We sell energy meters for retrofit into crowded low-voltage panels, and our fitters can't shut down the main circuit to thread a cable.
We need a split-core current transformer that goes round one live insulated cable and feeds our meter.

1. Volume is 50,000 a year. This is a middle-priced product: cost matters, but not ahead of accuracy.
2. It measures 250 A and gives 5 A to the meter, at 50 or 60 Hz. It must carry 300 A continuously.
3. Accuracy is class 1 to IEC 61869-2 with the meter's load of 1 VA.
4. It takes one round insulated cable of up to 24 mm over the insulation.
5. It opens and closes round the cable by hand, without tools. No part may come loose while it is open.
6. One finger must open it, with no more than 15 N.
7. It is secured to the cable with the 2.5 mm nylon ties that our fitters carry.
8. It fits within 60 mm across the cable, 50 mm along it and 80 mm in height, leads not counted.
9. Mass is at most 300 g with leads, since it hangs on the cable.
10. The meter is up to 0.8 m away and has screw terminals for 1.5 mm² wire.
11. It suits circuits up to 720 V and withstands 3 kV for one minute between primary and secondary. Protection is IP20, with nothing live within reach of a finger.
12. It works indoors in air from -5 to 40 °C. The case material must be rated V-0.
13. A fault of 15 kA for one second must not make it burn or endanger anyone.

## Design

The cable is a primary of one turn, so 250 A to 5 A means a secondary of about 50 turns. The difficulty is class 1 with a core that opens. Every joint costs magnetising current, and that current is the error.

**Where the coil can go**

The core has to surround a 24 mm cable, and I set its legs 28.5 mm apart. Coils on the two legs would couple best. But 25 turns of sufficient copper on each leg make three layers at this height, about 4.7 mm a side with bobbin and tape. With play, walls, latch and hinge the unit would be about 62 mm wide, against 60 allowed. A taller unit could thin the coils, but would still need two windings and a joint between them. So one coil sits on the bottom yoke, under the cable. It has more leakage flux, and I accept that. The base becomes deep and the cover stays slim.

The coil is wound with two 1.0 mm wires in parallel, 1.57 mm² together, or 3.2 A/mm² at 5 A. Its resistance is about 0.038 ohm. With the burden of 0.04 ohm and about 0.027 for the leads, the coil must make 5 × 0.105 = 0.52 V. The core is 6.2 × 13.5 mm, about 95% steel, so the flux density is 0.52 / (4.44 × 50 × 49.5 × 79.5 mm²) = 0.6 T. Ferrite saturates at about 0.4 T and would need at least 1.5 times the section. I take grain-oriented steel: strip wound into a ring, annealed, impregnated, cut into two U-shaped halves and lapped. The halves stay paired.

I expect core and joints to take 0.6 to 1.3% of the ampere-turns in phase with the current. With 50 turns the ratio could read more than 1% low, with 49 more than 1% high. Two wires offer a way between: one has 50 turns, the other 49, and together they act as 49.5.

**Four microns at the joint**

If each joint has a gap of 0.004 mm, the two need 0.6 T / µ0 × 0.008 mm = 3.8 A peak, or 2.7 A rms. That is 1.1% of 250 A, nearly all in quadrature, and gives about 37 minutes of phase error. Class 1 allows 60, and the steel needs its share.

A core fixed rigidly in a moulded cover can't land that flat, because the hinge alone has more play. So the upper core floats. Four lips in the cover hold it, and a bowed leaf of 0.4 mm stainless 301 presses it down. On closing, the poles meet first and the core retreats 0.8 mm. The spring then gives about 20 N. The housings stay 0.9 mm apart, so they can't hold the poles off each other. The lower poles stand 1.1 mm above the deck around them, where they can be wiped and oiled.

**Opening it beside a live cable**

Two separate halves with two latches would be simple, but the cover could drop into the panel. A moulded film hinge would suit polypropylene, not the polycarbonate I want for a V-0 case. So the cover turns on a plain 2 × 14 mm steel pin between two cheeks. The pin slides in from the back to a blind end, and a collar is heat-staked over it. The cover opens to 194°.

Opposite the hinge, a tongue with a slot drops over a catch with 1 mm of overlap. Pin play of 0.2 mm in a 10.1 mm knuckle can shift the tongue 1 mm sideways, 50 mm away, and the cheeks add some. Two flared rails behind the tongue therefore collect the catch from about 2 mm aside.

Under the cable, on the front and the back of the base, is a hook with a throat 2.6 mm wide and 1.8 mm deep for the tie.

**Insulation and potting**

The yoke lies between two legs, so the bobbin comes in two halves of one shape, in glass-filled PBT V-0. They close round the yoke on pegs. Polyester tape covers the seams, and more tape covers the coil. Two tinned brass pins in the upper half take the wire ends and the leads.

A bare pair of pins would be a danger if the leads came open on a live cable. At 300 A and 60 Hz the flux could turn from 2 T one way to 2 T the other in about 0.16 ms. That is 2 × 2 T × 49.5 × 79.5 mm² = 15.7 mVs, or about 100 V peak, and a fault could give 50 times as much. So a two-way voltage clamp, a P6KE36CA diode, is soldered across the pins, in front of them and just under the wire ends. At 300 A it holds open leads to about 40 V. It then conducts for 0.44 ms in each half-cycle and takes at most 36 V × 0.7 A × 0.44 ms × 120 = 1.3 W, against 5 W rated. With the meter connected it sees only 0.6 V peak at 300 A, and should pass next to nothing.

Soft polyurethane fills the base to 31.5 mm above its underside, 1.5 mm over the pins. A hard resin would strain the steel and raise its magnetising current. Bought EPDM grommets seal the lead holes while the resin is liquid. A saddle closes the base under the cable, its four legs set 8 mm deep in the resin.

**Making and assembling**

At 50,000 a year, base, cover, saddle and bobbin halves are injection moulded, which asks for draft and even walls. The base needs slides for the catch and for the pin and lead holes. The spring is stamped in a progressive die, and the brass pins are cold headed.

The bobbin closes round the lower core, is taped and receives its pins. The coil is wound in place, wrapped and soldered, and the clamp is soldered across the pins. The wound core goes into the base, then the grommets. The leads are pushed in and soldered from above, the resin is poured and the saddle pushed in before it cures. The spring is dropped into the upturned cover and the upper core pressed in over it. Last, the cover is set between the cheeks and the pin is slid in and staked.

**Check against the brief**

1. Volume: the processes suit it, but cycle times for winding, lapping and potting are still to be worked out. Cost: not costed.
2. Ratio and 300 A: to be tested. At 6 A the coil loses 6² × 0.038 = 1.4 W, which over 0.008 m² of base skin at 10 W/m²K is about 17 K.
3. Class 1: to be tested. I estimate -0.3 to +0.4% and at most 48 minutes, and it depends on clean, lapped joints. 50 Hz is the harder case, as 60 Hz needs a sixth less flux.
4. Cable: met, with 0.2 mm all round when shut. A stiff cable over about 23 mm has to be lifted 1 mm toward the hinge, or laid in the arch first, while the cover swings.
5. No tools to open or close it, nothing loose: met, as the lips reach 0.7 mm under the core and the pin is staked. Taking it off for good still means cutting the ties, and nothing holds the cover open.
6. Finger force: to be tested. Taken as clamped at its root, the tongue needs about 7 N at its tip, plus friction. Snapping shut is harder on it: 1.5 × 1.3 × 1 / 6.9² is 4% strain, about the limit for polycarbonate in a single snap; repeated snaps allow about 2.4%. The wall behind gives and lowers this, but it is the weakest spot and needs a cycle test. Unless that give is shown to be enough, the 6.9 mm from root to catch must first grow to about 9 mm.
7. Ties: not sure to fit, with 0.1 mm to spare across the throat of the hooks. The tolerances of moulding and tie can use that up, so the hooks must reach further out.
8. Size: met, 53.3 × 43.2 × 70 mm against 60 × 50 × 80.
9. Mass: about 256 g by estimate, of which steel is about 100, copper wire 48 and leads 44; to be weighed.
10. Leads: met, 1.5 mm² and about 0.97 m free for the 0.8 m to the meter.
11. Insulation: 1 mm of bobbin wall plus tape lies between coil and core; 3 kV is to be tested, and fitness for 720 V rests on that. IP20 is met, as all soldered joints lie under resin. The upper core faces the window behind paint only, so this is for insulated cable.
12. V-0 case: open until a grade is chosen that is rated V-0 at 1 mm, as the rim of the base is that thin. Air range: to be tested.
13. Fault: to be tested. The full 60-fold current would heat the coil by more than 250 K in a second, so I rely on the core saturating first. The current that remains must be worked out, and the wire made thicker if it is too much. The leads must be shorted before the meter is removed. If a fitter forgets, or a lead works loose, only the clamp across the pins guards against a shock. Before release it must be tested for its effect on accuracy and for its heat with the leads open at 300 A and in the fault. A fault with open leads would put about 50 × 1.3 = 65 W into it for the second, far over its rating, so the test must show that it fails shorted and sets nothing alight. Otherwise a clamp that can carry the fault has to replace it.

design.py (build123d, millimetres) builds the pieces and their assembly, and ends with product, the parts list, where each made piece names the folder of its shop programs. Its other words: bodies: what moves as one, the first standing still; joins: how the copies of a body hold; joints: a tree, each at 0 in the pose drawn; after: joints that move first; holds_by: the pair that keeps a setting, or hand, or load; flexible: thin and springy; stops: copies that meet at the end of a range; followers: pushed along until they touch; springs: their two ends; order: each copy with the way it comes from, and how far; show: about six seconds of the product at work; set: formed after fitting; in_place: wound, tied or threaded where it sits; limbs: a latch, tab or flap that bends as part of its piece; yearly: how many are made in a year; spec: the ratings, loads, sizes and flows of such a product; turn: leaves its place by turning; tools: tool points with their payload; harnesses: wires and cables with their ends, holds and runs, cut to length.

FILE: design.py
"""Split-core current transformer, 250 A to 5 A, 1 VA, for cables up to 24 mm."""
import math

from build123d import *


# Case; names that end in _Z are heights above the floor
WIDTH, HEIGHT = 45.5, 70
RIM_Z, POLE_Z, COVER_Z = 40.3, 40.6, 41.2
WINDOW_R, WINDOW_Z = 12.2, 46.6  # clears a 24 mm cable
DRAFT, FINE_DRAFT = 1, 0.5
PLAY = 0.2

# Base
BASE_DEPTH, BASE_CORNER, BASE_EDGE = 36, 4.5, 0.6
BASE_WALL, RIM_WALL = 1.5, 1  # the step between them carries the saddle
HOOK_W, HOOK_H, HOOK_SPAN, HOOK_Z, HOOK_CORNER = 6.2, 4.5, 43.2, 30.4, 1
HOOK_LIP, HOOK_THROAT = 1.1, 1.8  # room for a 2.5 mm cable tie
CRADLE_X, CRADLE_Y, CRADLE_L, CRADLE_T = 16, 4, 4, 1.25  # ribs under the core
PRONG_X, PRONG_W, PRONG_Z, PRONG_LEAD = 17.5, 3, 16, 1  # prongs at its sides

# Cover
COVER_DEPTH, COVER_WALL, COVER_EDGE, COVER_DRAFT, ARCH_CORNER = 17.4, 1.1, 1.2, 0.7, 0.4
END_WALL = 1.6  # the ends carry hinge and latch, and centre core and spring
LIP_X, LIP_W, LIP_H, LIP_GRIP, LIP_LAND = 9.5, 2.4, 3.2, 0.7, 0.5  # lips under the upper core
GUIDE_PLAY, GUIDE_DRAFT = 0.35, 1.5  # pads guide the core where the walls give, and fall back toward the stiff roof
LIP_WINDOW = 1.2  # the mould reaches each lip through a window in the roof
GUSSET_X, GUSSET_T, GUSSET_H = 19, 1, 3  # gussets that seat the feet of the spring

# Latch
TONGUE_X, TONGUE_W, TONGUE_TOP_Z, TONGUE_TIP_Z = -25, 13.4, 44.5, 29.8
TONGUE_ROOT_T, TONGUE_TIP_T = 1.3, 1
TONGUE_ROOT_Z = 43
TONGUE_CORNER, TONGUE_SHOULDER = 2, 1.4
SLOT_W, CATCH_W, CATCH_Z = 8.2, 7.6, 36.1
CATCH_X, CATCH_RAMP, CATCH_LEAD, CATCH_GRIP = -24.8, 0.4, 0.7, 1
RAIL_H, RAIL_TOP_Z, RAIL_FLARE = 0.7, 39, 20  # rails behind the tongue funnel the catch into the slot
NOTCH_R = 1.3
EYE_X, EYE_Z, EYE_R, EYE_BORE_R, EYE_T = -23.3, 39.7, 2, 1, 0.7
LATCH_LIFT = 10  # degrees that take the tongue clear of the catch

# Hinge
CHEEK_X, CHEEK_R, CHEEK_SPAN, CHEEK_T, CHEEK_DROP = 25.6, 2.5, 15.5, 2.5, 7.3
HINGE_X = 26  # outboard in the cheeks, so that the open cover doesn't lever on them
KNUCKLE_R, KNUCKLE_PAD, KNUCKLE_TOP_Z = 2.3, 1.4, 44.8
KNUCKLE_W = CHEEK_SPAN - 2 * (CHEEK_T + PLAY)
PIN_D, PIN_L, PIN_PLAY = 2, 14, 0.1  # plain ISO 2338 pin, a slip fit that leaves the cheeks unstressed
COLLAR_D, COLLAR_H, STAKE_H = 3.4, 0.65, 0.25  # a collar on the rear cheek is heat-staked over its end
KNUCKLE_LEAD = 0.3
PIN_Y = RIM_WALL - CHEEK_SPAN / 2
OPEN = 194.5  # degrees at which the edge of the cover's roof meets the wall of the base

# Saddle
SADDLE_Z, TROUGH_R = 39.5, 12.6
SADDLE_T, SADDLE_PLAY = 1.2, 0.15
LEG_X, LEG_Y, LEG_W, LEG_T, LEG_GRIP = 18.3, 11.5, 4, 1.3, 8  # legs that set in the resin
SEAT_Z = SADDLE_Z - SADDLE_T

# Core
CORE_GAP, CORE_DEPTH = 28.5, 13.5
CORE_BUILD, CORE_R = 6.2, 2  # the case has room for one more wrap and for spring-out of the legs
POLE_PLAY = 0.5  # in the saddle
YOKE_Z, CORE_TOP_Z = 13.5, 66.4  # middle of the lower yoke, back of the upper one
CORE_W, CORE_FOOT_Z = CORE_GAP + 2 * CORE_BUILD, YOKE_Z - CORE_BUILD / 2
FLOAT = 0.8  # the upper core's sprung travel
LIP_Z = CORE_TOP_Z - CORE_BUILD - FLOAT

# Leaf spring
SPRING_T, SPRING_W, SPRING_R = 0.4, 11.2, 4  # it drops in between the lips
SPRING_SEAT, SPRING_FOOT, SPRING_ANGLE = 4, 2.3, 7.5
SPRING_FREE = 5  # degrees that each arm is bent further than it sits: about 20 N on the poles
SPRING_RISE = HEIGHT - COVER_WALL - CORE_TOP_Z - SPRING_T
SPRING_KNEE = SPRING_SEAT / 2 + SPRING_RISE / math.tan(math.radians(SPRING_ANGLE))

# Winding
PRIMARY_AMPS, SECONDARY_AMPS = 250, 5
TURNS = PRIMARY_AMPS // SECONDARY_AMPS
STRAND_TURNS = TURNS, TURNS - 1  # two wires in hand; half a turn less makes up for the core's exciting current
WIRE_D, COIL_BUILD, TAPE_T = 1, 6.4, 0.2  # five layers of 10 turns
TAIL_D = 1.4
BOBBIN_L, BOBBIN_WALL, BOBBIN_PLAY = 26, 1, 0.3
FLANGE_W, FLANGE_H, FLANGE_T, FLANGE_CORNER = 31, 23, 1.2, 5
BORE_W, BORE_H = CORE_DEPTH + 2 * BOBBIN_PLAY, CORE_BUILD + 2 * BOBBIN_PLAY
COIL_L = BOBBIN_L - 2 * FLANGE_T
COIL_IN = BOBBIN_WALL + TAPE_T
COIL_OUT = COIL_IN + COIL_BUILD
START_Y, START_W, START_H = 9.1, 1.8, 2.6  # the wires' way through a flange to the first layer
POST_Y, POST_W, POST_H = 12.5, 3.6, 8  # posts outside the flanges
POST_X = (COIL_L + POST_W) / 2
PEG_D, PEG_L, PEG_PLAY = 1.5, 2, 0.1

# Terminals and leads
TERMINAL_D, TERMINAL_L, TERMINAL_GRIP, TERMINAL_TIGHT = 1.5, 13, 4.5, 0.01
TERMINAL_HEAD_D, TERMINAL_HEAD_H = 2.4, 0.6
TERMINAL_Z = YOKE_Z + POST_H - TERMINAL_GRIP
TAIL_Z, SOLDER_GAP, JOINT_D = 25.9, 0.03, 5  # the wires' ends are hooked round the terminals
CLAMP_D, CLAMP_L, CLAMP_WIRE_D, CLAMP_Z = 3.6, 7.6, 0.8, 24.7  # a diode across the terminals, under the wires' ends
CLAMP_Y = -POST_Y - (TERMINAL_D + CLAMP_WIRE_D) / 2 - SOLDER_GAP
LEAD_X, LEAD_Z, LEAD_D, LEAD_L = 12, 28.5, 3.2, 1000  # two 1.5 mm2 leads come in at the back, over the coil
GROMMET_D, GROMMET_NECK, GROMMET_BORE, GROMMET_L = 8, 5, 3, 4.5
GROMMET_HOLE = 4.8  # hole and lead squeeze the neck by a fifth
HANK_X, HANK_Y, HANK_Z, HANK_R, HANK_STEP = 24, 56, 2, 24, 4.6
RESIN_Z = 31.5


def slope(degrees):
    return math.tan(math.radians(degrees))


def down(z):
    """A sketch plane at height z that faces the floor."""
    return Plane((0, 0, z), x_dir=(1, 0, 0), z_dir=(0, 0, -1))


def base_outline(z, inset):
    """Width, depth and corner radius of the base at height z, so far inside its skin."""
    inset += (RIM_Z - z) * slope(DRAFT)
    return WIDTH - 2 * inset, BASE_DEPTH - 2 * inset, BASE_CORNER - inset


def round_bore(over):
    """Width, height and corner radius of a layer that lies so far over the bobbin's bore."""
    return BORE_W + 2 * over, BORE_H + 2 * over, over


def base_room():
    with BuildPart() as room:
        for wall, floor in ((BASE_WALL, BASE_WALL), (RIM_WALL, SEAT_Z)):
            with BuildSketch(down(RIM_Z)):
                RectangleRounded(*base_outline(RIM_Z, wall))
            extrude(amount=RIM_Z - floor, taper=DRAFT)
        fillet(room.edges().group_by(Axis.Z)[0], BASE_WALL / 3)
    return room.part


def make_base(staked=True):
    with BuildPart() as base:
        with BuildSketch(down(HOOK_Z + HOOK_H)):
            Rectangle(HOOK_W, HOOK_SPAN)
        extrude(amount=HOOK_H, taper=FINE_DRAFT)
        fillet(base.edges().filter_by(Axis.Y).group_by(Axis.Z)[0], HOOK_CORNER)
        with BuildSketch(Plane.XY.offset(HOOK_Z)):
            Rectangle(2 * HOOK_W, HOOK_SPAN - 2 * HOOK_LIP)
        extrude(amount=HOOK_THROAT, taper=DRAFT, mode=Mode.SUBTRACT)

        # Hinge cheeks
        cheek_y = (CHEEK_SPAN - CHEEK_T) / 2
        with BuildSketch(down(RIM_Z)):
            with Locations((CHEEK_X + CHEEK_R, cheek_y), (CHEEK_X + CHEEK_R, -cheek_y)):
                Rectangle(3 * CHEEK_R, CHEEK_T, align=(Align.MAX, Align.CENTER))
        extrude(amount=CHEEK_DROP, taper=FINE_DRAFT)
        fillet(base.edges(Select.LAST).group_by(Axis.Z)[0].group_by(Axis.X)[-1], CHEEK_R)
        with BuildSketch(Plane.XZ.offset(cheek_y), Plane.XZ.offset(-cheek_y)):
            with Locations((CHEEK_X, RIM_Z)):
                Circle(CHEEK_R)
                Rectangle(2 * CHEEK_R, CHEEK_R, align=(Align.CENTER, Align.MAX), mode=Mode.SUBTRACT)
        extrude(amount=CHEEK_T / 2, both=True)

        # Catch: a lead-in, a ramp, a notch in its underside and a small eye on top
        root = RIM_WALL - WIDTH / 2
        with BuildSketch(Plane.XZ):
            Polygon((root, CATCH_Z), (root, RIM_Z), (-WIDTH / 2, RIM_Z),
                    (CATCH_X + CATCH_RAMP, RIM_Z - CATCH_LEAD), (CATCH_X, CATCH_Z), align=None)
        extrude(amount=CATCH_W / 2, both=True)
        with Locations((-WIDTH / 2, 0, CATCH_Z)):
            Cylinder(NOTCH_R, 4 * BASE_WALL, rotation=(0, 90, 0), mode=Mode.SUBTRACT)
        with BuildSketch(Plane.YZ.offset(EYE_X)):
            with Locations((0, EYE_Z)):
                Circle(EYE_R)
                Circle(EYE_BORE_R, mode=Mode.SUBTRACT)
        extrude(amount=-EYE_T)

        # Cup with a scallop in each long wall
        with BuildPart() as cup:
            with BuildSketch(down(RIM_Z)):
                RectangleRounded(*base_outline(RIM_Z, 0))
            extrude(amount=RIM_Z, taper=DRAFT)
            fillet(cup.edges().group_by(Axis.Z)[0], BASE_EDGE)
        add(base_room(), mode=Mode.SUBTRACT)
        with Locations((0, 0, WINDOW_Z)):
            Cylinder(WINDOW_R, 2 * HOOK_SPAN, rotation=(90, 0, 0), mode=Mode.SUBTRACT)

        # Cradle ribs, hollowed to the corners of the core, and prongs that centre it
        with BuildPart() as cradle:
            with BuildSketch(Plane.XY.offset(BASE_WALL)):
                with GridLocations(2 * CRADLE_X, 2 * CRADLE_Y, 2, 2):
                    Rectangle(CRADLE_L, CRADLE_T)
                with GridLocations(2 * PRONG_X, CORE_DEPTH + 2 * PLAY + PRONG_W, 2, 2):
                    Rectangle(CRADLE_T, PRONG_W)
            extrude(amount=PRONG_Z - BASE_WALL, taper=FINE_DRAFT)
            add(Pos(Z=POLE_Z) * make_lower_core(), mode=Mode.SUBTRACT)
            chamfer(cradle.edges().filter_by(Axis.X).group_by(Axis.Z)[-1], PRONG_LEAD)

        # Collar round the pin hole; staked, it plugs the hole's mouth
        with BuildSketch(Plane.XZ.offset(-CHEEK_SPAN / 2)):
            with Locations((HINGE_X, RIM_Z)):
                Circle(COLLAR_D / 2)
        extrude(amount=STAKE_H if staked else COLLAR_H, both=True)

        # Pin hole, blind in the front cheek, and grommet holes
        with BuildSketch(Plane.XZ.offset(-PIN_Y)):
            with Locations((HINGE_X, RIM_Z)):
                Circle((PIN_D + PIN_PLAY) / 2)
        extrude(amount=-(PIN_L + PIN_PLAY if staked else CHEEK_SPAN), mode=Mode.SUBTRACT)
        add(lead_ways(GROMMET_HOLE), mode=Mode.SUBTRACT)
    return base.part


def lead_ways(d):
    """Two round ways, from the terminals out through the back wall."""
    with BuildPart() as ways:
        with BuildSketch(Plane.XZ.offset(POST_Y)):
            with Locations((-LEAD_X, LEAD_Z), (LEAD_X, LEAD_Z)):
                Circle(d / 2)
        extrude(amount=-POST_Y - BASE_DEPTH)
    return ways.part


def cover_room():
    """The hollow of the cover and the arch through it."""
    with BuildPart() as room:
        with BuildSketch():
            Rectangle(WIDTH - 2 * END_WALL, COVER_DEPTH - 2 * COVER_WALL)
        extrude(amount=HEIGHT - COVER_Z - COVER_WALL, taper=COVER_DRAFT)
        fillet(room.edges() - room.edges().group_by(Axis.Z)[0], COVER_WALL / 3)
        with BuildSketch(Plane.XZ):
            SlotCenterToCenter(2 * (WINDOW_Z - COVER_Z), 2 * WINDOW_R, rotation=90)
        extrude(amount=COVER_DEPTH, both=True)
    return room.part


def make_cover():
    """The origin is the middle of the open rim."""
    with BuildPart() as cover:
        # Latch tongue: shoulder, tapered blade, funnel between its rails, slot
        root, length = TONGUE_ROOT_Z - COVER_Z, TONGUE_ROOT_Z - TONGUE_TIP_Z
        with BuildSketch(down(root)):
            with Locations((TONGUE_X, 0)):
                Rectangle(2 * TONGUE_ROOT_T, TONGUE_W, align=(Align.MIN, Align.CENTER))
        extrude(amount=length, taper=FINE_DRAFT)
        fillet(cover.edges().filter_by(Axis.X).group_by(Axis.Z)[0], TONGUE_CORNER)
        with BuildSketch(Plane.XY.offset(root)):
            with Locations((TONGUE_X, 0)):
                Rectangle(2 * TONGUE_ROOT_T, TONGUE_W, align=(Align.MIN, Align.CENTER))
        extrude(amount=TONGUE_TOP_Z - TONGUE_ROOT_Z, taper=DRAFT)
        fillet(cover.edges().group_by(Axis.Z)[-1].sort_by(Axis.X)[0], TONGUE_SHOULDER)
        add(tongue_relief(), mode=Mode.SUBTRACT)
        with BuildPart(mode=Mode.SUBTRACT):
            with BuildSketch(Plane.YZ.offset(TONGUE_X)):
                drop = CATCH_Z - TONGUE_TIP_Z
                with Locations((0, CATCH_Z - COVER_Z)):
                    Trapezoid(SLOT_W + 2 * drop * slope(RAIL_FLARE), drop, 90 - RAIL_FLARE, align=(Align.CENTER, Align.MAX))
            extrude(amount=2 * TONGUE_ROOT_T)
            add(tongue_relief(0), mode=Mode.INTERSECT)
        add(latch_slot(), mode=Mode.SUBTRACT)

        # Hinge knuckle on its pad
        axis_z = RIM_Z - COVER_Z
        with BuildPart():
            with BuildSketch(Plane.XZ):
                with Locations((HINGE_X, axis_z)):
                    Circle(KNUCKLE_R)
                with Locations((WIDTH / 2, 0)):
                    Trapezoid(2 * KNUCKLE_PAD, KNUCKLE_TOP_Z - COVER_Z, 90 - DRAFT, align=(Align.CENTER, Align.MIN))
                with Locations((WIDTH / 2, POLE_Z - COVER_Z)):
                    Rectangle(HINGE_X - WIDTH / 2, RIM_Z + KNUCKLE_R - POLE_Z, align=Align.MIN)
            extrude(amount=KNUCKLE_W / 2, both=True)
            with Locations(Plane((HINGE_X, KNUCKLE_W / 2, axis_z), z_dir=(0, 1, 0))):
                CounterSinkHole((PIN_D + PLAY) / 2, (PIN_D + PLAY) / 2 + KNUCKLE_LEAD, counter_sink_angle=60)

        # Shell
        with BuildPart() as shell:
            with BuildSketch():
                Rectangle(WIDTH, COVER_DEPTH)
            extrude(amount=HEIGHT - COVER_Z, taper=COVER_DRAFT)
            fillet(shell.edges() - shell.edges().group_by(Axis.Z)[0], COVER_EDGE)
        add(cover_room(), mode=Mode.SUBTRACT)
        fillet(cover.edges().filter_by(Axis.Y).filter_by_position(Axis.X, -CORE_GAP / 2, CORE_GAP / 2).group_by(Axis.Z)[0], ARCH_CORNER)

        # Guide pads that end in lips under the upper core
        wall_y, tip_y = COVER_DEPTH / 2 - COVER_WALL, CORE_DEPTH / 2 - LIP_GRIP
        lip, roof = LIP_Z - COVER_Z, HEIGHT - COVER_Z - COVER_WALL
        with BuildSketch(Plane.YZ.offset(LIP_X), Plane.YZ.offset(-LIP_X)):
            Polygon((wall_y, lip - LIP_H), (wall_y, roof), (tip_y, roof), (tip_y, lip - LIP_LAND), align=None)
            mirror(about=Plane.YZ)
        extrude(amount=LIP_W / 2, both=True)
        add(lip_windows(), mode=Mode.SUBTRACT)

        # Gussets beside the feet of the spring
        with BuildSketch(Plane.YZ.offset(GUSSET_X), Plane.YZ.offset(-GUSSET_X)):
            Polygon((wall_y, roof - GUSSET_H), (wall_y, roof), (SPRING_W / 2 + PLAY, roof), align=None)
            mirror(about=Plane.YZ)
        extrude(amount=GUSSET_T / 2, both=True)
    return cover.part


def tongue_relief(rail=RAIL_H):
    """The room between the wall and the back of the tongue, over rails of this height."""
    tip_x = TONGUE_X + (TONGUE_ROOT_Z - TONGUE_TIP_Z) * slope(FINE_DRAFT) + TONGUE_TIP_T
    wall_x = (TONGUE_TOP_Z - COVER_Z) * slope(COVER_DRAFT) - WIDTH / 2
    with BuildPart() as relief:
        with BuildSketch(Plane.XZ) as section:
            with Locations((0, -COVER_Z)):
                Polygon((tip_x + rail, TONGUE_TIP_Z), (0, TONGUE_TIP_Z), (0, COVER_Z), (wall_x, COVER_Z),
                        (wall_x, TONGUE_ROOT_Z), (TONGUE_X + TONGUE_ROOT_T, TONGUE_ROOT_Z),
                        (CATCH_X + CATCH_GRIP, RAIL_TOP_Z), (CATCH_X + CATCH_GRIP + rail, CATCH_Z), align=None)
            fillet(section.vertices().group_by(Axis.Y)[-1], TONGUE_ROOT_T / 3)
        extrude(amount=WIDTH, both=True)
    return relief.part


def lip_windows():
    with BuildPart() as windows:
        with BuildSketch(Plane.XY.offset(LIP_Z - COVER_Z)):
            with GridLocations(2 * LIP_X, CORE_DEPTH + GUIDE_PLAY - LIP_WINDOW, 2, 2):
                Rectangle(LIP_W + PLAY, LIP_WINDOW)
        extrude(amount=HEIGHT - LIP_Z, taper=-GUIDE_DRAFT)
    return windows.part


def latch_slot():
    with BuildPart() as slot:
        with BuildSketch(Plane.XY.offset(CATCH_Z - COVER_Z)):
            with Locations((TONGUE_X, 0)):
                Rectangle(4 * TONGUE_ROOT_T, SLOT_W)
        extrude(amount=TONGUE_TOP_Z - CATCH_Z + PLAY, taper=-FINE_DRAFT)
    return slot.part


def make_saddle():
    """The origin is in the plane of the underside."""
    with BuildPart() as saddle:
        with BuildSketch(Plane.XZ) as section:
            with Locations((0, WINDOW_Z - SEAT_Z)):
                Circle(TROUGH_R + SADDLE_T)
            split(bisect_by=Plane.XZ)
            Rectangle(WIDTH, SADDLE_T, align=(Align.CENTER, Align.MIN))
            with Locations((0, WINDOW_Z - SEAT_Z)):
                Circle(TROUGH_R, mode=Mode.SUBTRACT)
            fillet(section.vertices().group_by(Axis.Y)[-1].sort_by(Axis.X)[1:3], SADDLE_T)
        extrude(amount=BASE_DEPTH / 2, both=True)

        # The deck lies on the step of the base, the trough hangs between its walls
        with BuildPart(mode=Mode.INTERSECT):
            with BuildSketch():
                RectangleRounded(*base_outline(SEAT_Z, RIM_WALL + SADDLE_PLAY))
            extrude(amount=SADDLE_T)
            with BuildSketch(down(0)):
                RectangleRounded(*base_outline(SEAT_Z, BASE_WALL + SADDLE_PLAY))
            extrude(amount=TROUGH_R, taper=DRAFT)

        # Pole windows, open toward the ends
        with BuildSketch():
            with GridLocations(CORE_W, 0, 2, 1):
                RectangleRounded(2 * (CORE_BUILD + POLE_PLAY), CORE_DEPTH + 2 * POLE_PLAY, POLE_PLAY)
        extrude(amount=SADDLE_T, mode=Mode.SUBTRACT)

        # Legs that reach into the resin
        with BuildSketch(down(0)):
            with GridLocations(2 * LEG_X, 2 * LEG_Y, 2, 2):
                Rectangle(LEG_T, LEG_W)
        extrude(amount=SEAT_Z - RESIN_Z + LEG_GRIP, taper=FINE_DRAFT)
    return saddle.part


def core_half(height, keep):
    """A U cut from the wound ring; its pole faces lie at z = 0."""
    with BuildPart() as half:
        with BuildSketch(Plane.XZ):
            RectangleRounded(CORE_W, 2 * height, CORE_R + CORE_BUILD)
            RectangleRounded(CORE_GAP, 2 * (height - CORE_BUILD), CORE_R, mode=Mode.SUBTRACT)
        extrude(amount=CORE_DEPTH / 2, both=True)
        split(bisect_by=Plane.XY, keep=keep)
    return half.part


def make_lower_core():
    return core_half(POLE_Z - CORE_FOOT_Z, Keep.BOTTOM)


def make_upper_core():
    return core_half(CORE_TOP_Z - POLE_Z, Keep.TOP)


def make_core_spring():
    """A bowed leaf as fitted: its seat bears on the core at z = 0, its feet on the cover's roof."""
    low, high, tip = SPRING_T / 2, SPRING_T / 2 + SPRING_RISE, SPRING_KNEE + SPRING_FOOT
    with BuildPart() as spring:
        with BuildLine(Plane.XZ):
            FilletPolyline((-tip, high), (-SPRING_KNEE, high), (-SPRING_SEAT / 2, low), (SPRING_SEAT / 2, low),
                           (SPRING_KNEE, high), (tip, high), radius=SPRING_R + SPRING_T / 2)
        with BuildSketch(Plane.YZ.offset(-tip)):
            with Locations((0, high)):
                Rectangle(SPRING_W, SPRING_T)
        sweep()
    return spring.part


def start_holes():
    with BuildPart() as holes:
        with BuildSketch(Plane.YZ):
            with GridLocations(2 * START_Y, 0, 2, 1):
                Ellipse(START_W / 2, START_H / 2)
        extrude(amount=2 * BOBBIN_L, both=True)
    return holes.part


def make_bobbin_half():
    """Two of these close round the yoke; they meet at z = 0."""
    with BuildPart() as half:
        with BuildSketch():
            with GridLocations(BOBBIN_L - FLANGE_T, 0, 2, 1):
                Rectangle(FLANGE_T, FLANGE_W)
        extrude(amount=FLANGE_H / 2, taper=FINE_DRAFT)
        fillet(half.edges().filter_by(Axis.X).group_by(Axis.Z)[-1], FLANGE_CORNER)
        with BuildSketch(Plane.YZ):
            RectangleRounded(*round_bore(BOBBIN_WALL))
        extrude(amount=(BOBBIN_L - FLANGE_T) / 2, both=True)
        Box(2 * BOBBIN_L, BORE_W, BORE_H, mode=Mode.SUBTRACT)
        split(bisect_by=Plane.XY)

        # Half of each start hole
        add(start_holes(), mode=Mode.SUBTRACT)

        # Terminal posts on one side, with a socket below; on the other, lugs with pegs for the other half's sockets
        for y, height in ((-POST_Y, POST_H), (POST_Y, FLANGE_T)):
            with BuildSketch(Plane((0, y, 0))):
                with GridLocations(2 * POST_X, 0, 2, 1):
                    Rectangle(POST_W, POST_W)
            extrude(amount=height, taper=FINE_DRAFT)
        with Locations((-POST_X, -POST_Y, POST_H), (POST_X, -POST_Y, POST_H)):
            Hole((TERMINAL_D - TERMINAL_TIGHT) / 2, TERMINAL_GRIP)
        with Locations((-POST_X, -POST_Y), (POST_X, -POST_Y)):
            Cylinder((PEG_D + PEG_PLAY) / 2, 2 * (PEG_L + PLAY), mode=Mode.SUBTRACT)
        with Locations((-POST_X, POST_Y), (POST_X, POST_Y)):
            Cylinder(PEG_D / 2, PEG_L, align=(Align.CENTER, Align.CENTER, Align.MAX))
        chamfer(half.edges().group_by(Axis.Z)[0], PLAY)
    return half.part


def make_terminal():
    """A headed pin that stands on its tip."""
    with BuildPart() as terminal:
        Cylinder(TERMINAL_D / 2, TERMINAL_L, align=(Align.CENTER, Align.CENTER, Align.MIN))
        with Locations((0, 0, TERMINAL_L - TERMINAL_HEAD_H / 2)):
            Cylinder(TERMINAL_HEAD_D / 2, TERMINAL_HEAD_H)
        rims = terminal.edges().sort_by(Axis.Z)
        chamfer([rims[0], rims[-1]], PLAY)
    return terminal.part


def make_clamp():
    """A two-way suppressor diode on straight wires, cut to reach across both terminals; its axis is X."""
    with BuildPart() as clamp:
        Cylinder(CLAMP_D / 2, CLAMP_L, rotation=(0, 90, 0))
        Cylinder(CLAMP_WIRE_D / 2, 2 * POST_X + TERMINAL_D, rotation=(0, 90, 0))
    return clamp.part


def layer(inner, outer):
    """A band between the flanges, from inner to outer over the bobbin's bore."""
    with BuildPart() as band:
        with BuildSketch(Plane.YZ):
            RectangleRounded(*round_bore(outer))
            RectangleRounded(*round_bore(inner), mode=Mode.SUBTRACT)
        extrude(amount=COIL_L / 2, both=True)
    return band.part


def tails():
    """The start comes out through a flange, the finish through the wrap at the far end; each hooks round its terminal."""
    bend, top = (TERMINAL_D + TAIL_D) / 2 + SOLDER_GAP, TAIL_Z - YOKE_Z
    start = [(TAIL_D - COIL_L / 2, -START_Y, 0), (-POST_X - bend, -START_Y, 0)]
    finish = [(COIL_L / 2 - 2 * TAIL_D, 0, z) for z in (BORE_H / 2 + COIL_OUT - TAIL_D, top)]
    with BuildPart() as ends:
        for way, x in ((start, -POST_X), (finish, POST_X)):
            with BuildLine():
                FilletPolyline(*way, (x - bend, -START_Y, top), (x - bend, -POST_Y, top), radius=bend)
                ThreePointArc((x - bend, -POST_Y, top), (x, -POST_Y - bend, top), (x + bend, -POST_Y, top))
            with BuildSketch(Plane(way[0], z_dir=Vector(way[1]) - Vector(way[0]))):
                Circle(TAIL_D / 2)
            sweep()
    return ends.part


def make_seam_tape():
    return layer(BOBBIN_WALL, COIL_IN)


def make_coil():
    with BuildPart() as coil:
        add(layer(COIL_IN, COIL_OUT))
        add(tails())
    return coil.part


def make_coil_wrap():
    with BuildPart() as wrap:
        add(layer(COIL_OUT, COIL_OUT + TAPE_T))
        add(tails(), mode=Mode.SUBTRACT)
    return wrap.part


def make_grommet():
    """Its axis is Y; the groove takes the wall of the base."""
    with BuildPart() as grommet:
        with BuildSketch(Plane.XZ.offset((GROMMET_L + BASE_WALL) / 4), Plane.XZ.offset(-(GROMMET_L + BASE_WALL) / 4)):
            Circle(GROMMET_D / 2)
        extrude(amount=(GROMMET_L - BASE_WALL) / 4, both=True)
        rims = grommet.edges().sort_by(Axis.Y)
        fillet([rims[0], rims[-1]], GROMMET_L / 5)
        Cylinder(GROMMET_NECK / 2, BASE_WALL, rotation=(90, 0, 0))
        Cylinder(GROMMET_BORE / 2, GROMMET_L, rotation=(90, 0, 0), mode=Mode.SUBTRACT)
    return grommet.part


def grommet_seats():
    y = base_outline(LEAD_Z, BASE_WALL / 2)[1] / 2
    return [Location((x, y, LEAD_Z), (-DRAFT, 0, 0)) for x in (-LEAD_X, LEAD_X)]


def make_resin():
    """Soft potting that covers coil, joints and leads, and doesn't strain the core."""
    with BuildPart() as resin:
        add(base_room())
        split(bisect_by=down(RESIN_Z))
        add([make_base(), lead_ways(LEAD_D)], mode=Mode.SUBTRACT)
        add([seat * make_grommet() for seat in grommet_seats()], mode=Mode.SUBTRACT)
        add([Pos(Z=POLE_Z) * make_lower_core(), Pos(Z=SEAT_Z) * make_saddle()], mode=Mode.SUBTRACT)
        with BuildSketch(Plane.YZ):
            with Locations((0, YOKE_Z)):
                RectangleRounded(*round_bore(COIL_OUT + TAPE_T))
        extrude(amount=BOBBIN_L / 2, both=True, mode=Mode.SUBTRACT)
        spool = [make_bobbin_half(), Rot(X=180) * make_bobbin_half(), tails()]
        add([Pos(Z=YOKE_Z) * part for part in spool], mode=Mode.SUBTRACT)

        # Terminals, the clamp across them and the solder round them
        add([Pos(x, -POST_Y, TERMINAL_Z) * make_terminal() for x in (-POST_X, POST_X)], mode=Mode.SUBTRACT)
        add(Pos(0, CLAMP_Y, CLAMP_Z) * make_clamp(), mode=Mode.SUBTRACT)
        with BuildSketch(Plane((0, -POST_Y, TAIL_Z - TAIL_D))):
            with GridLocations(2 * POST_X, 0, 2, 1):
                Circle(JOINT_D / 2)
        extrude(amount=TERMINAL_Z + TERMINAL_L - TERMINAL_HEAD_H - TAIL_Z + TAIL_D, mode=Mode.SUBTRACT)
    return resin.solids().sort_by(SortBy.VOLUME)[-1]  # none reaches the bobbin's shut sockets


def make_hinge_pin():
    with BuildPart() as pin:
        Cylinder(PIN_D / 2, PIN_L, align=(Align.CENTER, Align.CENTER, Align.MIN))
        chamfer(pin.edges().filter_by(GeomType.CIRCLE), PIN_D / 10)
    return pin.part


if __name__ == "__main__":
    bobbin_half, terminal, grommet = make_bobbin_half(), make_terminal(), make_grommet()
    assembly = Compound(children=[
        Location() * make_base(),  # Base-1
        Location((0, 0, COVER_Z)) * make_cover(),  # Cover-1
        Location((0, 0, SEAT_Z)) * make_saddle(),  # Saddle-1
        Location((0, 0, POLE_Z)) * make_lower_core(),  # Lower core-1
        Location((0, 0, POLE_Z)) * make_upper_core(),  # Upper core-1
        Location((0, 0, CORE_TOP_Z)) * make_core_spring(),  # Core spring-1
        *[Location((0, 0, YOKE_Z), (turn, 0, 0)) * bobbin_half for turn in (0, 180)],  # Bobbin half
        Location((0, 0, YOKE_Z)) * make_seam_tape(),  # Seam tape-1
        Location((0, 0, YOKE_Z)) * make_coil(),  # Coil-1
        Location((0, 0, YOKE_Z)) * make_coil_wrap(),  # Coil wrap-1
        *[Location((x, -POST_Y, TERMINAL_Z)) * terminal for x in (-POST_X, POST_X)],  # Terminal
        Location((0, CLAMP_Y, CLAMP_Z)) * make_clamp(),  # Voltage clamp-1
        *[seat * grommet for seat in grommet_seats()],  # Grommet
        Location() * make_resin(),  # Resin-1
        Location((HINGE_X, PIN_Y, RIM_Z), (-90, 0, 0)) * make_hinge_pin(),  # Hinge pin-1
    ])


def lead(n, side, colour):
    """Panel wire for 600 V to earth and 1000 V between phases. Its short end is pushed in through the grommet, laid
    beside the terminal and soldered from above in the open base; the resin anchors it, and the rest is coiled up."""
    x, radius, steps = side * LEAD_X, HANK_R - side * HANK_STEP / 2, 24
    way = [[x, 0, LEAD_Z], [x, HOOK_SPAN / 2 + GROMMET_L, LEAD_Z]]
    count = round((LEAD_L - HANK_Y - POST_Y) / (math.tau * radius) * steps)
    angles = [math.tau * i / steps for i in range(count + 1)]
    way += [[HANK_X - radius * math.cos(a), HANK_Y + radius * math.sin(a), LEAD_Z - (LEAD_Z - HANK_Z) * a / angles[-1]] for a in angles]
    return {"name": f"Lead S{n}", "after": f"Grommet-{n}",
            "ends": {"terminal": {"on": f"Terminal-{n}", "by": "solder", "at": [x, -POST_Y, LEAD_Z], "out": [0, 1, 0]},
                     "meter": {"by": "open", "at": way[-1], "out": [-math.sin(angles[-1]), -math.cos(angles[-1]), 0]}},
            "holds": {"resin": {"by": "Resin-1", "after": "Resin-1", "at": way[0], "along": [0, 1, 0]}},
            "runs": [["terminal", POST_Y - 1, "resin"],
                     {"via": ["resin", round(sum(map(math.dist, way, way[1:]))), *way[1:-1], "meter"], "dressed": True}],
            "wires": [[f"S{n}", "terminal.1", "meter.1", f"1.5 mm2 600 V {colour}", SECONDARY_AMPS]]}


CASE = {"material": "PC V0", "finish": "#2e2e30 plastic"}
CORE = {"material": "grain-oriented electrical steel", "finish": "#45474a paint"}
TAPE = {"material": "insulation winding", "finish": "yellow plastic"}  # adhesive polyester tape
product = {
    "name": "Split-core current transformer 250/5 A",
    "yearly": 50000,
    "pieces": {
        "Base": {"folder": "base", **CASE, "set": True},
        "Cover": {"folder": "cover", **CASE},
        "Saddle": {"folder": "saddle", **CASE},
        "Lower core": {"folder": "lower_core", **CORE},
        "Upper core": {"folder": "upper_core", **CORE},
        "Core spring": {"folder": "core_spring", "material": "stainless spring steel 301", "finish": "stainless steel", "flexible": True},
        "Bobbin half": {"folder": "bobbin_half", "material": "PBT-GF30 V0", "finish": "white plastic"},
        "Seam tape": {"folder": "seam_tape", **TAPE},
        "Coil": {"folder": "coil", "material": "copper winding", "finish": "copper"},
        "Coil wrap": {"folder": "coil_wrap", **TAPE},
        "Terminal": {"folder": "terminal", "material": "brass C260", "finish": "tin"},
        "Resin": {"folder": "resin", "material": "cast polyurethane", "finish": "#5a4630 plastic"},
        "Grommet": {"bought": "rubber grommet 3 x 5 x 8, groove 1.5", "material": "rubber EPDM", "finish": "black rubber"},
        # Copper wires in an epoxy body, weighed as winding
        "Voltage clamp": {"bought": "P6KE36CA", "material": "copper winding", "finish": "#2e2e30 plastic"},
        "Hinge pin": {"bought": "ISO2338 2x14", "material": "stainless steel 303", "finish": "stainless steel"},
    },
    "bodies": {"base": ["Base-1"], "cover": ["Cover-1", "Core spring-1"], "upper core": ["Upper core-1"]},
    "joins": [
        ["Seam tape-1", "Bobbin half-1", "glue"], ["Seam tape-1", "Bobbin half-2", "glue"],
        ["Coil-1", "Seam tape-1", "linked"], ["Coil wrap-1", "Coil-1", "glue"],
        ["Terminal-1", "Bobbin half-1", "press"], ["Terminal-2", "Bobbin half-1", "press"],
        ["Coil-1", "Terminal-1", "solder"], ["Coil-1", "Terminal-2", "solder"],
        ["Voltage clamp-1", "Terminal-1", "solder"], ["Voltage clamp-1", "Terminal-2", "solder"],
        # Set in the resin
        ["Resin-1", "Base-1", "glue"], ["Resin-1", "Lower core-1", "glue"],
        ["Resin-1", "Bobbin half-1", "glue"], ["Resin-1", "Bobbin half-2", "glue"],
        ["Resin-1", "Coil wrap-1", "glue"], ["Resin-1", "Saddle-1", "glue"], ["Resin-1", "Voltage clamp-1", "glue"],
        ["Grommet-1", "Base-1", "snap"], ["Grommet-2", "Base-1", "snap"],
        ["Cover-1", "Upper core-1", "snap"],  # the core is captive behind the lips, but free to float
        ["Base-1", "Hinge pin-1", "stake"],
    ],
    "limbs": [{"name": "latch", "of": "Cover-1", "at": [TONGUE_X + TONGUE_ROOT_T / 2, 0, TONGUE_ROOT_Z], "axis": [0, 1, 0],
               "box": [[TONGUE_X - 1, -TONGUE_W, TONGUE_TIP_Z - COVER_Z - 1], [-WIDTH / 2, TONGUE_W, TONGUE_ROOT_Z - COVER_Z]],
               "range": [0, LATCH_LIFT]}],
    "joints": [
        # The latch holds it shut; once free it is moved by hand, or falls to either end
        {"name": "open", "type": "hinge", "on": "base", "moves": "cover", "at": [HINGE_X, 0, RIM_Z], "axis": [0, 1, 0],
         "range": [0, OPEN], "after": {"latch": LATCH_LIFT}, "holds_by": "hand"},
        # The core also rocks to lie flat, and gives a little more while the latch snaps
        {"name": "float", "type": "slide", "on": "cover", "moves": "upper core", "at": [0, 0, CORE_TOP_Z], "axis": [0, 0, 1],
         "range": [-FLOAT, 0], "after": {"latch": LATCH_LIFT, "open": 90}},
    ],
    "stops": [{"joint": "open", "at": OPEN, "between": ["Cover-1", "Base-1"]},
              {"joint": "float", "at": -FLOAT, "between": ["Upper core-1", "Cover-1"]}],
    "followers": [{"joint": "float", "between": ["Upper core-1", "Lower core-1"], "toward": -1}],
    # Both feet of the leaf bear on the roof; it presses the poles together and doesn't return the cover
    "springs": [{"copy": "Core spring-1", "from": ["cover", [SPRING_KNEE, 0, HEIGHT - COVER_WALL]], "to": ["upper core", [0, 0, CORE_TOP_Z]]}],
    "harnesses": [lead(1, -1, "red"), lead(2, 1, "black")],
    "order": [
        {"put": ["Base-1"]},
        {"group": "wound core", "steps": [
            {"put": ["Lower core-1"]},  # its poles stay masked until the resin has cured
            {"put": ["Bobbin half-1"], "from": [0, 0, 1], "travel": 35},
            {"put": ["Bobbin half-2"], "from": [0, 0, -1], "travel": 15},
            {"put": ["Seam tape-1"], "in_place": "wound"},
            {"put": ["Terminal-1", "Terminal-2"], "from": [0, 0, 1], "travel": 30},
            {"put": ["Coil-1"], "in_place": "wound"},
            {"put": ["Coil wrap-1"], "in_place": "wound"},
            {"put": ["Voltage clamp-1"], "from": [0, -1, 0], "travel": 10}]},
        {"put": ["@wound core"], "from": [0, 0, 1], "travel": 45},
        {"put": ["Grommet-1", "Grommet-2"], "from": [0, 1, 0], "travel": 10},
        {"put": ["Resin-1"], "in_place": "poured"},
        {"put": ["Saddle-1"], "from": [0, 0, 1], "travel": 26},  # before the resin cures
        # In the upturned cover
        {"group": "loaded cover", "steps": [
            {"put": ["Cover-1"]},
            {"put": ["Core spring-1"], "from": [0, 0, -1], "travel": 42},
            {"put": ["Upper core-1"], "from": [0, 0, -1], "travel": 42}]},
        # After the cure the knuckle is set between the cheeks, and the cover swung shut on unmasked, oiled poles
        {"put": ["@loaded cover"], "from": [0, 0, 1], "travel": 20, "turn": {"at": [HINGE_X, 0, RIM_Z], "axis": [0, 1, 0], "angle": 30}},
        {"put": ["Hinge pin-1"], "from": [0, 1, 0], "travel": 30},
    ],
    "show": [{"move": {"latch": LATCH_LIFT}, "seconds": 0.5}, {"move": {"open": 20}, "seconds": 0.6},
             {"move": {"open": 110, "latch": 0}, "seconds": 1.8}, {"move": {"open": 20, "latch": LATCH_LIFT}, "seconds": 1.8},
             {"move": {"open": 0}, "seconds": 0.8}, {"move": {"latch": 0}, "seconds": 0.3}],
    "spec": {"size": [53, 43.2, 70], "volts": 720, "amps": PRIMARY_AMPS, "hz": 50, "ka": 15, "watts_lost": 1.7, "ip": 20,
             # It unclips by hand; the leads are shorted and taken off the meter with a screwdriver
             "swap": {"pull": [0, 0, -1], "grip": "Base-1", "release": "latch", "live": True, "tools": True},
             "mates": [["Cover-1", "CT window 24", [0, 0, WINDOW_Z], [0, 1, 0]]]},
}
